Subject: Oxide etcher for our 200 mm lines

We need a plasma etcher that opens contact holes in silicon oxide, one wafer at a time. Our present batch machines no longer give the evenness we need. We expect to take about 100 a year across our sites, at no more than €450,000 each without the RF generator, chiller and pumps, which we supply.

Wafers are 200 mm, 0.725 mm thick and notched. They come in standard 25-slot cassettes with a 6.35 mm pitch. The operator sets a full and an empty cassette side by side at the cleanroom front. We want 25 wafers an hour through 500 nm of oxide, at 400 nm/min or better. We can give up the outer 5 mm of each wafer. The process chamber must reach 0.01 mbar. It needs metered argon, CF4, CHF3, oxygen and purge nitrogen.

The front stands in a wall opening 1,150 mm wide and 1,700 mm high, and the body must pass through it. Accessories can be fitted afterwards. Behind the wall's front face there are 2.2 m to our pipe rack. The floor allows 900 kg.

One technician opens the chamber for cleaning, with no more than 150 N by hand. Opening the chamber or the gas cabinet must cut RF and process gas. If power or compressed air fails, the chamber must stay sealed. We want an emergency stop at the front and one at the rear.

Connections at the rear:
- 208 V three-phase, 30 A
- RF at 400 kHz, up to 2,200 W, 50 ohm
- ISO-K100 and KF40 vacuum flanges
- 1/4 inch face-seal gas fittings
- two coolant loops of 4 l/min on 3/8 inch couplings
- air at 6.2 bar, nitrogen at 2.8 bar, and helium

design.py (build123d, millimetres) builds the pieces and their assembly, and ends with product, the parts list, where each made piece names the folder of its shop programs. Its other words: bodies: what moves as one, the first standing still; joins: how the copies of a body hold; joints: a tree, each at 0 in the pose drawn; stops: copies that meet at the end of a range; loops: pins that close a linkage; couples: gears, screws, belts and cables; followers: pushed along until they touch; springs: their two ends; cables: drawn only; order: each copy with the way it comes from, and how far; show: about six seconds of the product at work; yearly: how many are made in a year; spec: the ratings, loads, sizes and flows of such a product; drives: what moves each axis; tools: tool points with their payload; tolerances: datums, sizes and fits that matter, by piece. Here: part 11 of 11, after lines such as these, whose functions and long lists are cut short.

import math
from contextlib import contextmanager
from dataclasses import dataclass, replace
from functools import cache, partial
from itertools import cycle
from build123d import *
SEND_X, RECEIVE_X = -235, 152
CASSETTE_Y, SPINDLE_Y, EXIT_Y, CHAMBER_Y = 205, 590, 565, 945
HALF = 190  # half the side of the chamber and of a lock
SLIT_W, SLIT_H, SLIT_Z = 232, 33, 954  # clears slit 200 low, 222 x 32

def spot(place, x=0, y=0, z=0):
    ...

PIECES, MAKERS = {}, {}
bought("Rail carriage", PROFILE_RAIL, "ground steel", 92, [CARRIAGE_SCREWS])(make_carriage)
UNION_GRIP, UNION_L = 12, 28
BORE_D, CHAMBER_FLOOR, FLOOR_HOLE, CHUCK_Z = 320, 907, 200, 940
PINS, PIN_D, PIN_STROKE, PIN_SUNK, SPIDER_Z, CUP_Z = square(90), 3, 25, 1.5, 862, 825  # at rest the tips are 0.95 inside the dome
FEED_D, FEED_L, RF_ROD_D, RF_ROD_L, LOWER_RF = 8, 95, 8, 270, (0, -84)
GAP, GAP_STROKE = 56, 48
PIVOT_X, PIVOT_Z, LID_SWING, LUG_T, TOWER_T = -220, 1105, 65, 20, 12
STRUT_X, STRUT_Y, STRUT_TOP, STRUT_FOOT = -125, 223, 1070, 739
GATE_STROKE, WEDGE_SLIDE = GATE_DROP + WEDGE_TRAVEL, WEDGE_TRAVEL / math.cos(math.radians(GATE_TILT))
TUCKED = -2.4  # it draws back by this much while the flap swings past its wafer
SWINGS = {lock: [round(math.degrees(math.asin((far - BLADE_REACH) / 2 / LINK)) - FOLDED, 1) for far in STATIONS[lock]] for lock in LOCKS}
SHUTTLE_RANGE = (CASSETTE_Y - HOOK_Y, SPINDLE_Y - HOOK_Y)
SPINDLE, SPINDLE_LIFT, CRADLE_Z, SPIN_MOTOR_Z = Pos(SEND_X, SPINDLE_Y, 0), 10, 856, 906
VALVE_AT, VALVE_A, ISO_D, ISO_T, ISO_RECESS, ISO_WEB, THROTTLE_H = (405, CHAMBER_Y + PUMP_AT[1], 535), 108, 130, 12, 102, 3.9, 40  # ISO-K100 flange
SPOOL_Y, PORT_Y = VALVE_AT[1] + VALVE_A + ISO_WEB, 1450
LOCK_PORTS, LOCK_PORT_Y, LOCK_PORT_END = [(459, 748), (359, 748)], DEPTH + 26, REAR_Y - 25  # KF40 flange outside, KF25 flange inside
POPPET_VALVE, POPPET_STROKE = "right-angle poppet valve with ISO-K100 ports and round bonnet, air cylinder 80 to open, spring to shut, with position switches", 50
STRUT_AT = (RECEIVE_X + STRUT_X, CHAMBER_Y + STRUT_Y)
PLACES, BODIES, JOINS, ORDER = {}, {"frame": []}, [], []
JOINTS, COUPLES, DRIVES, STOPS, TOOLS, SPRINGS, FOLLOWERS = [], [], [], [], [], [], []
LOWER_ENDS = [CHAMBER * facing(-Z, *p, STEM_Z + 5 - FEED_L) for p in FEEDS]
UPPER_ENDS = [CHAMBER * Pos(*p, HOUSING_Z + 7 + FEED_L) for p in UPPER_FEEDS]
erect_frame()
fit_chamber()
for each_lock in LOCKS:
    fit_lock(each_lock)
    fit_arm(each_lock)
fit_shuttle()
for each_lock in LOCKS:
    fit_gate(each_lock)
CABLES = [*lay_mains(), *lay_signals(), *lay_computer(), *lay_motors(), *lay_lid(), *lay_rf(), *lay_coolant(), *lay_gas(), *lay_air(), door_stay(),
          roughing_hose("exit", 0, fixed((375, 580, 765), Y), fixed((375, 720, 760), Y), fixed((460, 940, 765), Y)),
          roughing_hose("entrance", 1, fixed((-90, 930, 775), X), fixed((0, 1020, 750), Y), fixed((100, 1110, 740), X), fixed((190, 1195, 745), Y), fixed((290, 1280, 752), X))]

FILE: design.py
def copies(piece):
    return [place * MAKERS[piece]() for place in PLACES[piece]]


if __name__ == "__main__":
    assembly = Compound(children=[
        *copies("Base rail"),  # Base rail
        *copies("Cross tube"),  # Cross tube
        *copies("Foot boss"),  # Foot boss
        *copies("Front post"),  # Front post
        *copies("Rear post"),  # Rear post
        *copies("Floor"),  # Floor
        *copies("Top rail"),  # Top rail
        *copies("Strut lug"),  # Strut lug
        *copies("Rear plate"),  # Rear plate
        *copies("Deck"),  # Deck
        *copies("Lock port"),  # Lock port
        *copies("Levelling foot"),  # Levelling foot
        *copies("Foot plate"),  # Foot plate
        *copies("Loom hanger"),  # Loom hanger
        *copies("Button screw M4x8"),  # Button screw M4x8
        *copies("Dowel pin"),  # Dowel pin
        *copies("Panel catch"),  # Panel catch
        *copies("Interlock switch"),  # Interlock switch
        *copies("Chamber"),  # Chamber
        *copies("Taper guide"),  # Taper guide
        *copies("Insulator seal"),  # Insulator seal
        *copies("Lower insulator"),  # Lower insulator
        *copies("Lower electrode"),  # Lower electrode
        *copies("Electrode cover"),  # Electrode cover
        *copies("Feed tube"),  # Feed tube
        *copies("Pin bush"),  # Pin bush
        *copies("Electrode seal"),  # Electrode seal
        *copies("Lifter cup"),  # Lifter cup
        *copies("Pin cylinder case"),  # Pin cylinder case
        *copies("Pin cylinder rod"),  # Pin cylinder rod
        *copies("Cap screw M5x12"),  # Cap screw M5x12
        *copies("Bellows flange"),  # Bellows flange
        *copies("Pin bellows"),  # Pin bellows
        *copies("Bellows cap"),  # Bellows cap
        *copies("Flange seal"),  # Flange seal
        *copies("Cap screw M3x10"),  # Cap screw M3x10
        *copies("Pin spider"),  # Pin spider
        *copies("Flat screw M3x10"),  # Flat screw M3x10
        *copies("Lift pin"),  # Lift pin
        *copies("Cup shield"),  # Cup shield
        *copies("Cup insulator"),  # Cup insulator
        *copies("Cup seal"),  # Cup seal
        *copies("Cup screw"),  # Cup screw
        *copies("Feed union"),  # Feed union
        *copies("Focus ring"),  # Focus ring
        *copies("Plinth"),  # Plinth
        *copies("Square seal"),  # Square seal
        *copies("Cap screw M8x40"),  # Cap screw M8x40
        *copies("Window seal"),  # Window seal
        *copies("Chamber window"),  # Chamber window
        *copies("Window screen"),  # Window screen
        *copies("Rear window frame"),  # Rear window frame
        *copies("Cap screw M5x20"),  # Cap screw M5x20
        *copies("Gauge port seal"),  # Gauge port seal
        *copies("Side window frame"),  # Side window frame
        *copies("Window bezel"),  # Window bezel
        *copies("Button screw M3x5"),  # Button screw M3x5
        *copies("Endpoint detector"),  # Endpoint detector
        *copies("Button screw M4x12"),  # Button screw M4x12
        *copies("Cap screw M8x30"),  # Cap screw M8x30
        *copies("Vent valve"),  # Vent valve
        *copies("Entrance lock"),  # Entrance lock
        *copies("Dock seal"),  # Dock seal
        *copies("Slit seal"),  # Slit seal
        *copies("Flap bush"),  # Flap bush
        *copies("Flap"),  # Flap
        *copies("Entrance flap shaft"),  # Entrance flap shaft
        *copies("Flap pin"),  # Flap pin
        *copies("Flap shaft seal"),  # Flap shaft seal
        *copies("Flap actuator case"),  # Flap actuator case
        *copies("Flap actuator rotor"),  # Flap actuator rotor
        *copies("Lock gauge"),  # Lock gauge
        *copies("Roughing valve"),  # Roughing valve
        *copies("Arm housing"),  # Arm housing
        *copies("Turret bearing inner ring"),  # Turret bearing inner ring
        *copies("Turret bearing outer ring"),  # Turret bearing outer ring
        *copies("Turret seal"),  # Turret seal
        *copies("Turret shaft"),  # Turret shaft
        *copies("Shaft bearing inner ring"),  # Shaft bearing inner ring
        *copies("Shaft bearing outer ring"),  # Shaft bearing outer ring
        *copies("Shoulder shaft"),  # Shoulder shaft
        *copies("Shaft seal"),  # Shaft seal
        *copies("Cap screw M6x30"),  # Cap screw M6x30
        *copies("Arm motor plate"),  # Arm motor plate
        *copies("Arm servo case"),  # Arm servo case
        *copies("Arm servo shaft"),  # Arm servo shaft
        *copies("Turn pulley"),  # Turn pulley
        *copies("Set screw M3x6"),  # Set screw M3x6
        *copies("Turret pulley"),  # Turret pulley
        *copies("Set screw M6x10"),  # Set screw M6x10
        *copies("Turn belt"),  # Turn belt
        *copies("Upper arm"),  # Upper arm
        *copies("Elbow bearing inner ring"),  # Elbow bearing inner ring
        *copies("Elbow bearing outer ring"),  # Elbow bearing outer ring
        *copies("Elbow shaft"),  # Elbow shaft
        *copies("Forearm"),  # Forearm
        *copies("Wrist shaft"),  # Wrist shaft
        *copies("Wrist wave washer"),  # Wrist wave washer
        *copies("Wafer fork"),  # Wafer fork
        *copies("Arm belt"),  # Arm belt
        *copies("Wafer"),  # Wafer
        *copies("Exit lock"),  # Exit lock
        *copies("Exit flap shaft"),  # Exit flap shaft
        *copies("Shuttle track"),  # Shuttle track
        *copies("Shuttle motor plate"),  # Shuttle motor plate
        *copies("Cap screw M4x16"),  # Cap screw M4x16
        *copies("Shuttle tail block"),  # Shuttle tail block
        *copies("Home sensor"),  # Home sensor
        *copies("Shuttle rail"),  # Shuttle rail
        *copies("Rail carriage"),  # Rail carriage
        *copies("Shuttle sled"),  # Shuttle sled
        *copies("Shuttle nut"),  # Shuttle nut
        *copies("Shuttle motor"),  # Shuttle motor
        *copies("Shuttle lead screw"),  # Shuttle lead screw
        *copies("Hose rod post"),  # Hose rod post
        *copies("Hose rod"),  # Hose rod
        *copies("Spindle cylinder case"),  # Spindle cylinder case
        *copies("Spindle cylinder rod"),  # Spindle cylinder rod
        *copies("Spindle cradle"),  # Spindle cradle
        *copies("Flat screw M6x16"),  # Flat screw M6x16
        *copies("Spindle motor case"),  # Spindle motor case
        *copies("Spindle motor shaft"),  # Spindle motor shaft
        *copies("Spindle chuck"),  # Spindle chuck
        *copies("Gate guide"),  # Gate guide
        *copies("Gate cylinder case"),  # Gate cylinder case
        *copies("Gate cylinder rod"),  # Gate cylinder rod
        *copies("Slide pad"),  # Slide pad
        *copies("Gate carrier"),  # Gate carrier
        *copies("Clamp spring"),  # Clamp spring
        *copies("Gate"),  # Gate
        *copies("Wedge screw"),  # Wedge screw
        *copies("Entrance lid seal"),  # Entrance lid seal
        *copies("Entrance lock lid"),  # Entrance lock lid
        *copies("Lock lid screw"),  # Lock lid screw
        *copies("Exit lid seal"),  # Exit lid seal
        *copies("Exit lock lid"),  # Exit lock lid
        *copies("Indexer back plate"),  # Indexer back plate
        *copies("Indexer rail"),  # Indexer rail
        *copies("Indexer shelf"),  # Indexer shelf
        *copies("Indexer motor"),  # Indexer motor
        *copies("Indexer lead screw"),  # Indexer lead screw
        *copies("Indexer nut"),  # Indexer nut
        *copies("Indexer bracket"),  # Indexer bracket
        *copies("Indexer post"),  # Indexer post
        *copies("Well liner"),  # Well liner
        *copies("Sensor stalk"),  # Sensor stalk
        *copies("Wafer sensor"),  # Wafer sensor
        *copies("Cassette platform"),  # Cassette platform
        *copies("Cassette locator"),  # Cassette locator
        *copies("Cassette switch"),  # Cassette switch
        *copies("RF rod"),  # RF rod
        *copies("Match hanger"),  # Match hanger
        *copies("RF can"),  # RF can
        *copies("RF screen"),  # RF screen
        *copies("Match plate"),  # Match plate
        *copies("Match detector"),  # Match detector
        *copies("RF jack"),  # RF jack
        *copies("Tap relay"),  # Tap relay
        *copies("Coil former"),  # Coil former
        *copies("Tuning coil"),  # Tuning coil
        *copies("Retainer screw"),  # Retainer screw
        *copies("Core washer"),  # Core washer
        *copies("Transformer core"),  # Transformer core
        *copies("Transformer winding"),  # Transformer winding
        *copies("Blocking capacitor"),  # Blocking capacitor
        *copies("Match cover"),  # Match cover
        *copies("Hinge tower"),  # Hinge tower
        *copies("Lid seal"),  # Lid seal
        *copies("Chamber lid"),  # Chamber lid
        *copies("Sliding seal"),  # Sliding seal
        *copies("Guide ring"),  # Guide ring
        *copies("Lid lug"),  # Lid lug
        *copies("Lid handle"),  # Lid handle
        *copies("Hinge pin"),  # Hinge pin
        *copies("Hinge pad"),  # Hinge pad
        *copies("Hinge spring"),  # Hinge spring
        *copies("Hinge plug"),  # Hinge plug
        *copies("Lid lock body"),  # Lid lock body
        *copies("Lid lock pin"),  # Lid lock pin
        *copies("Jack shim"),  # Jack shim
        *copies("Upper electrode"),  # Upper electrode
        *copies("Upper electrode cover"),  # Upper electrode cover
        *copies("Gas break"),  # Gas break
        *copies("Gas gland"),  # Gas gland
        *copies("Showerhead"),  # Showerhead
        *copies("Half ring"),  # Half ring
        *copies("Showerhead collar"),  # Showerhead collar
        *copies("Baffle"),  # Baffle
        *copies("Shield ring"),  # Shield ring
        *copies("Alumina screw"),  # Alumina screw
        *copies("Upper insulator"),  # Upper insulator
        *copies("Clamp pin"),  # Clamp pin
        *copies("Clamp ring"),  # Clamp ring
        *copies("Electrode housing"),  # Electrode housing
        *copies("Electrode retainer"),  # Electrode retainer
        *copies("Gap plate"),  # Gap plate
        *copies("Jack bearing inner ring"),  # Jack bearing inner ring
        *copies("Jack bearing outer ring"),  # Jack bearing outer ring
        *copies("Button screw M6x12"),  # Button screw M6x12
        *copies("Gap sprocket"),  # Gap sprocket
        *copies("Gap ball screw"),  # Gap ball screw
        *copies("Gap ball nut"),  # Gap ball nut
        *copies("Jack lock nut"),  # Jack lock nut
        *copies("Gap chain"),  # Gap chain
        *copies("Chain shoe"),  # Chain shoe
        *copies("Cap screw M5x35"),  # Cap screw M5x35
        *copies("Limit block"),  # Limit block
        *copies("Limit rod"),  # Limit rod
        *copies("Gap coupling"),  # Gap coupling
        *copies("Gap motor stand"),  # Gap motor stand
        *copies("Gap motor case"),  # Gap motor case
        *copies("Gap motor shaft"),  # Gap motor shaft
        *copies("Cap screw M5x60"),  # Cap screw M5x60
        *copies("Upper match box"),  # Upper match box
        *copies("Grommet"),  # Grommet
        *copies("Gap shield"),  # Gap shield
        *copies("Match fan"),  # Match fan
        *copies("Gas inlet"),  # Gas inlet
        *copies("Filter box"),  # Filter box
        *copies("Filter grille"),  # Filter grille
        *copies("Plug box"),  # Plug box
        *copies("Round socket"),  # Round socket
        *copies("Hose union"),  # Hose union
        *copies("Pilot lamp"),  # Pilot lamp
        *copies("Data socket"),  # Data socket
        *copies("Gap cover"),  # Gap cover
        *copies("Cover handle"),  # Cover handle
        *copies("Strut stud"),  # Strut stud
        *copies("Gas spring rod"),  # Gas spring rod
        *copies("Gas spring tube"),  # Gas spring tube
        *copies("Strut bolt"),  # Strut bolt
        *copies("Send deck"),  # Send deck
        *copies("Deck post"),  # Deck post
        *copies("Notch finder"),  # Notch finder
        *copies("Finder sensor"),  # Finder sensor
        *copies("Finder reflector"),  # Finder reflector
        *copies("Receive deck"),  # Receive deck
        *copies("Hook carrier"),  # Hook carrier
        *copies("Vacuum nipple"),  # Vacuum nipple
        *copies("Shuttle hook"),  # Shuttle hook
        *copies("Bay pane"),  # Bay pane
        *copies("Pane frame"),  # Pane frame
        *copies("Bay door"),  # Bay door
        *copies("Door frame"),  # Door frame
        *copies("Fixed hinge leaf"),  # Fixed hinge leaf
        *copies("Moving hinge leaf"),  # Moving hinge leaf
        *copies("Door knob"),  # Door knob
        *copies("Blanking plate"),  # Blanking plate
        *copies("Pump interface"),  # Pump interface
        *copies("Signal interface"),  # Signal interface
        *copies("Water coupling"),  # Water coupling
        *copies("Flange socket"),  # Flange socket
        *copies("Pump pipe"),  # Pump pipe
        *copies("Outlet flange"),  # Outlet flange
        *copies("Pipe flange"),  # Pipe flange
        *copies("Centering ring"),  # Centering ring
        *copies("Throttle valve"),  # Throttle valve
        *copies("Throttle vane"),  # Throttle vane
        *copies("Plain claw"),  # Plain claw
        *copies("Tapped claw"),  # Tapped claw
        *copies("Isolation valve"),  # Isolation valve
        *copies("Isolation poppet"),  # Isolation poppet
        *copies("Port tube"),  # Port tube
        *copies("Port flange"),  # Port flange
        *copies("Port saddle"),  # Port saddle
        *copies("Port cap"),  # Port cap
        *copies("KF ring"),  # KF ring
        *copies("Lock tee"),  # Lock tee
        *copies("Clamp half"),  # Clamp half
        *copies("Clamp wing screw"),  # Clamp wing screw
        *copies("Gauge stand"),  # Gauge stand
        *copies("Manometer"),  # Manometer
        *copies("Gauge valve"),  # Gauge valve
        *copies("Gas box"),  # Gas box
        *copies("Exhaust collar"),  # Exhaust collar
        *copies("Switch bracket"),  # Switch bracket
        *copies("Latch base"),  # Latch base
        *copies("Latch hook"),  # Latch hook
        *copies("Way gasket"),  # Way gasket
        *copies("Gas panel"),  # Gas panel
        *copies("Gas mixer"),  # Gas mixer
        *copies("Mixer plug"),  # Mixer plug
        *copies("Gas valve"),  # Gas valve
        *copies("Flow controller"),  # Flow controller
        *copies("Gas filter"),  # Gas filter
        *copies("Delivery tube"),  # Delivery tube
        *copies("Pilot manifold"),  # Pilot manifold
        *copies("Pilot box"),  # Pilot box
        *copies("Pilot window"),  # Pilot window
        *copies("Board spacer"),  # Board spacer
        *copies("Gas board"),  # Gas board
        *copies("Helium box"),  # Helium box
        *copies("Helium duct"),  # Helium duct
        *copies("Helium controller"),  # Helium controller
        *copies("Helium plate"),  # Helium plate
        *copies("Thumb screw M4x8"),  # Thumb screw M4x8
        *copies("Plug rack"),  # Plug rack
        *copies("Exhaust switch"),  # Exhaust switch
        *copies("Air regulator"),  # Air regulator
        *copies("Gas door sill"),  # Gas door sill
        *copies("Gas door"),  # Gas door
        *copies("Gas door gasket"),  # Gas door gasket
        *copies("AC box"),  # AC box
        *copies("AC plate"),  # AC plate
        *copies("Top-hat rail"),  # Top-hat rail
        *copies("Nut M5"),  # Nut M5
        *copies("Terminal row"),  # Terminal row
        *copies("Inlet box"),  # Inlet box
        *copies("Inlet angle"),  # Inlet angle
        *copies("Inlet nose"),  # Inlet nose
        *copies("Inlet end gasket"),  # Inlet end gasket
        *copies("Inlet end plate"),  # Inlet end plate
        *copies("Supply tube"),  # Supply tube
        *copies("Inlet cap"),  # Inlet cap
        *copies("Inlet side gasket"),  # Inlet side gasket
        *copies("Inlet side plate"),  # Inlet side plate
        *copies("Inlet door sill"),  # Inlet door sill
        *copies("Inlet door"),  # Inlet door
        *copies("Inlet door gasket"),  # Inlet door gasket
        *copies("Switchgear plate"),  # Switchgear plate
        *copies("Wiring duct"),  # Wiring duct
        *copies("Card cage"),  # Card cage
        *copies("Motor driver"),  # Motor driver
        *copies("Line filter"),  # Line filter
        *copies("Main contactor"),  # Main contactor
        *copies("Branch breaker"),  # Branch breaker
        *copies("Safety relay"),  # Safety relay
        *copies("Earth bar"),  # Earth bar
        *copies("Interlock board"),  # Interlock board
        *copies("Mains shroud"),  # Mains shroud
        *copies("Control transformer"),  # Control transformer
        *copies("Control supply"),  # Control supply
        *copies("Motor supply"),  # Motor supply
        *copies("Cable trough"),  # Cable trough
        *copies("Cable ring"),  # Cable ring
        *copies("Flow switch"),  # Flow switch
        *copies("Return flow switch"),  # Return flow switch
        *copies("Mains box"),  # Mains box
        *copies("Main breaker"),  # Main breaker
        *copies("Power inlet"),  # Power inlet
        *copies("Console front"),  # Console front
        *copies("Left console cheek"),  # Left console cheek
        *copies("Right console cheek"),  # Right console cheek
        *copies("Console back"),  # Console back
        *copies("Console strip"),  # Console strip
        *copies("Console switch panel"),  # Console switch panel
        *copies("Console window"),  # Console window
        *copies("Green button"),  # Green button
        *copies("Red button"),  # Red button
        *copies("Key switch"),  # Key switch
        *copies("White button"),  # White button
        *copies("Stop guard"),  # Stop guard
        *copies("Stop button"),  # Stop button
        *copies("Console lid"),  # Console lid
        *copies("Rocker switch"),  # Rocker switch
        *copies("Monitor arm"),  # Monitor arm
        *copies("Service monitor"),  # Service monitor
        *copies("Air manifold"),  # Air manifold
        *copies("Hinge rail"),  # Hinge rail
        *copies("Valve cover"),  # Valve cover
        *copies("Valve window"),  # Valve window
        *copies("Left column"),  # Left column
        *copies("Right column"),  # Right column
        *copies("Front rail"),  # Front rail
        *copies("Bulkhead"),  # Bulkhead
        *copies("Computer"),  # Computer
        *copies("Computer cover"),  # Computer cover
        *copies("Fan"),  # Fan
        *copies("Fan guard"),  # Fan guard
        *copies("Cover grip"),  # Cover grip
        *copies("Flush latch"),  # Flush latch
        *copies("Screen bracket"),  # Screen bracket
        *copies("Screen"),  # Screen
        *copies("Disk bracket"),  # Disk bracket
        *copies("Disk drive"),  # Disk drive
        *copies("Screen bezel"),  # Screen bezel
        *copies("Screen tray"),  # Screen tray
        *copies("Screen cover"),  # Screen cover
        *copies("Port plate"),  # Port plate
        *copies("Lower panel"),  # Lower panel
        *copies("Sill"),  # Sill
        *copies("Fascia"),  # Fascia
        *copies("Lintel strip"),  # Lintel strip
        *copies("Recess strip"),  # Recess strip
        *copies("Fascia plate"),  # Fascia plate
        *copies("Control panel"),  # Control panel
        *copies("Keyboard tray"),  # Keyboard tray
        *copies("Tray bracket"),  # Tray bracket
        *copies("Keyboard"),  # Keyboard
        *copies("Trackball case"),  # Trackball case
        *copies("Trackball ball"),  # Trackball ball
        *copies("Left trim"),  # Left trim
        *copies("Right trim"),  # Right trim
        *copies("Top trim"),  # Top trim
        *copies("Hood roof"),  # Hood roof
        *copies("Hood wall"),  # Hood wall
        *copies("Cassette"),  # Cassette
        *copies("Side panel"),  # Side panel
        *copies("Catch striker"),  # Catch striker
        *copies("Flush pull"),  # Flush pull
    ])

product = {
    "name": "Single-wafer oxide plasma etcher",
    "yearly": 100,
    "pieces": PIECES,
    "bodies": BODIES,
    "joins": JOINS,
    "joints": JOINTS,
    "stops": STOPS,
    "loops": [{"between": ["strut tube", "lid"], "at": [*STRUT_AT, STRUT_TOP], "axis": [0, 1, 0]}],
    "couples": COUPLES,
    "followers": FOLLOWERS,
    "springs": SPRINGS,
    "drives": DRIVES,
    "tools": TOOLS,
    "cables": CABLES,
    "order": ORDER,
    "show": [
        {"move": {"gap": 10 - GAP, "poppet": POPPET_STROKE, "throttle": 30, "shuttle": SHUTTLE_RANGE[0]}, "seconds": 0.7},
        {"move": {"send indexer": -129.5, "receive indexer": -148}, "seconds": 0.6},
        {"move": {"gap": 0, "throttle": 90, "shuttle": SHUTTLE_RANGE[1], "exit flap": 90, "entrance turn": 90, "entrance reach": TUCKED}, "seconds": 0.8},
        {"move": {"lift pins": PIN_STROKE, "spindle lift": SPINDLE_LIFT, "spindle": 360, "entrance flap": 90}, "seconds": 0.5},
        {"move": {"exit reach": SWINGS["exit"][1], "shuttle": 0}, "seconds": 0.6},
        {"move": {"exit reach": 0, "spindle lift": 0}, "seconds": 0.6},
        {"move": {"lift pins": 0, "exit flap": 0}, "seconds": 0.3},
        {"move": {"entrance reach": SWINGS["entrance"][1], "exit turn": 180, "exit gate": GATE_STROKE}, "seconds": 0.7},
        {"move": {"entrance reach": TUCKED, "exit reach": SWINGS["exit"][0]}, "seconds": 0.7},
        {"move": {"entrance flap": 0, "entrance turn": 0, "exit reach": 0}, "seconds": 0.6},
        {"move": {"entrance reach": 0, "entrance gate": GATE_STROKE, "exit gate": 0, "send indexer": 0, "receive indexer": 0}, "seconds": 0.5},
        {"move": {"lid": LID_SWING, "valve cover": 80}, "seconds": 1},
    ],
    "tolerances": {"together": [["Flap", "Entrance flap shaft"], ["Flap", "Exit flap shaft"]]},  # each flap and its shaft are match-reamed for the cross pins, and stay a pair
    "spec": {
        "grams": 771000,  # dry, without the generator cart, chiller and pumps
        "volts": 208, "watts": 3000, "wafer": 200, "mbar": 0.007, "range_c": [-20, 40], "meets": ["CF4 plasma", "CHF3 plasma", "O2 plasma"],
        "vacuum": ["Chamber-1", "Chamber lid-1", "Plinth-1", "Entrance lock-1", "Exit lock-1"],
        "mates": [["Port flange-2", "ISO-K100 flange", [VALVE_AT[0], PORT_Y, VALVE_AT[2]], [0, 1, 0]],
                  ["Lock port-1", "KF40 flange", [LOCK_PORTS[0][0], LOCK_PORT_Y, LOCK_PORTS[0][1]], [0, 1, 0]],
                  ["Gas inlet-3", "face seal 1/4 male"], ["Lower electrode-1", "wafer chuck 200", [RECEIVE_X, CHAMBER_Y, CHUCK_Z], [0, 0, 1]], ["Focus ring-1", "wafer pocket 200"],
                  ["Exit lock-1", "slit 200 low", [RECEIVE_X, EXIT_Y - HALF, SLIT_Z], [0, -1, 0]]],
        "flows": [{"of": "water", "bar": 4, "in": spot(feed, z=UNION_L - 2), "out": spot(drain, z=UNION_L - 2), "bore": FEED_D - 2} for feed, drain in (LOWER_ENDS[::2], UPPER_ENDS)],
    },
}
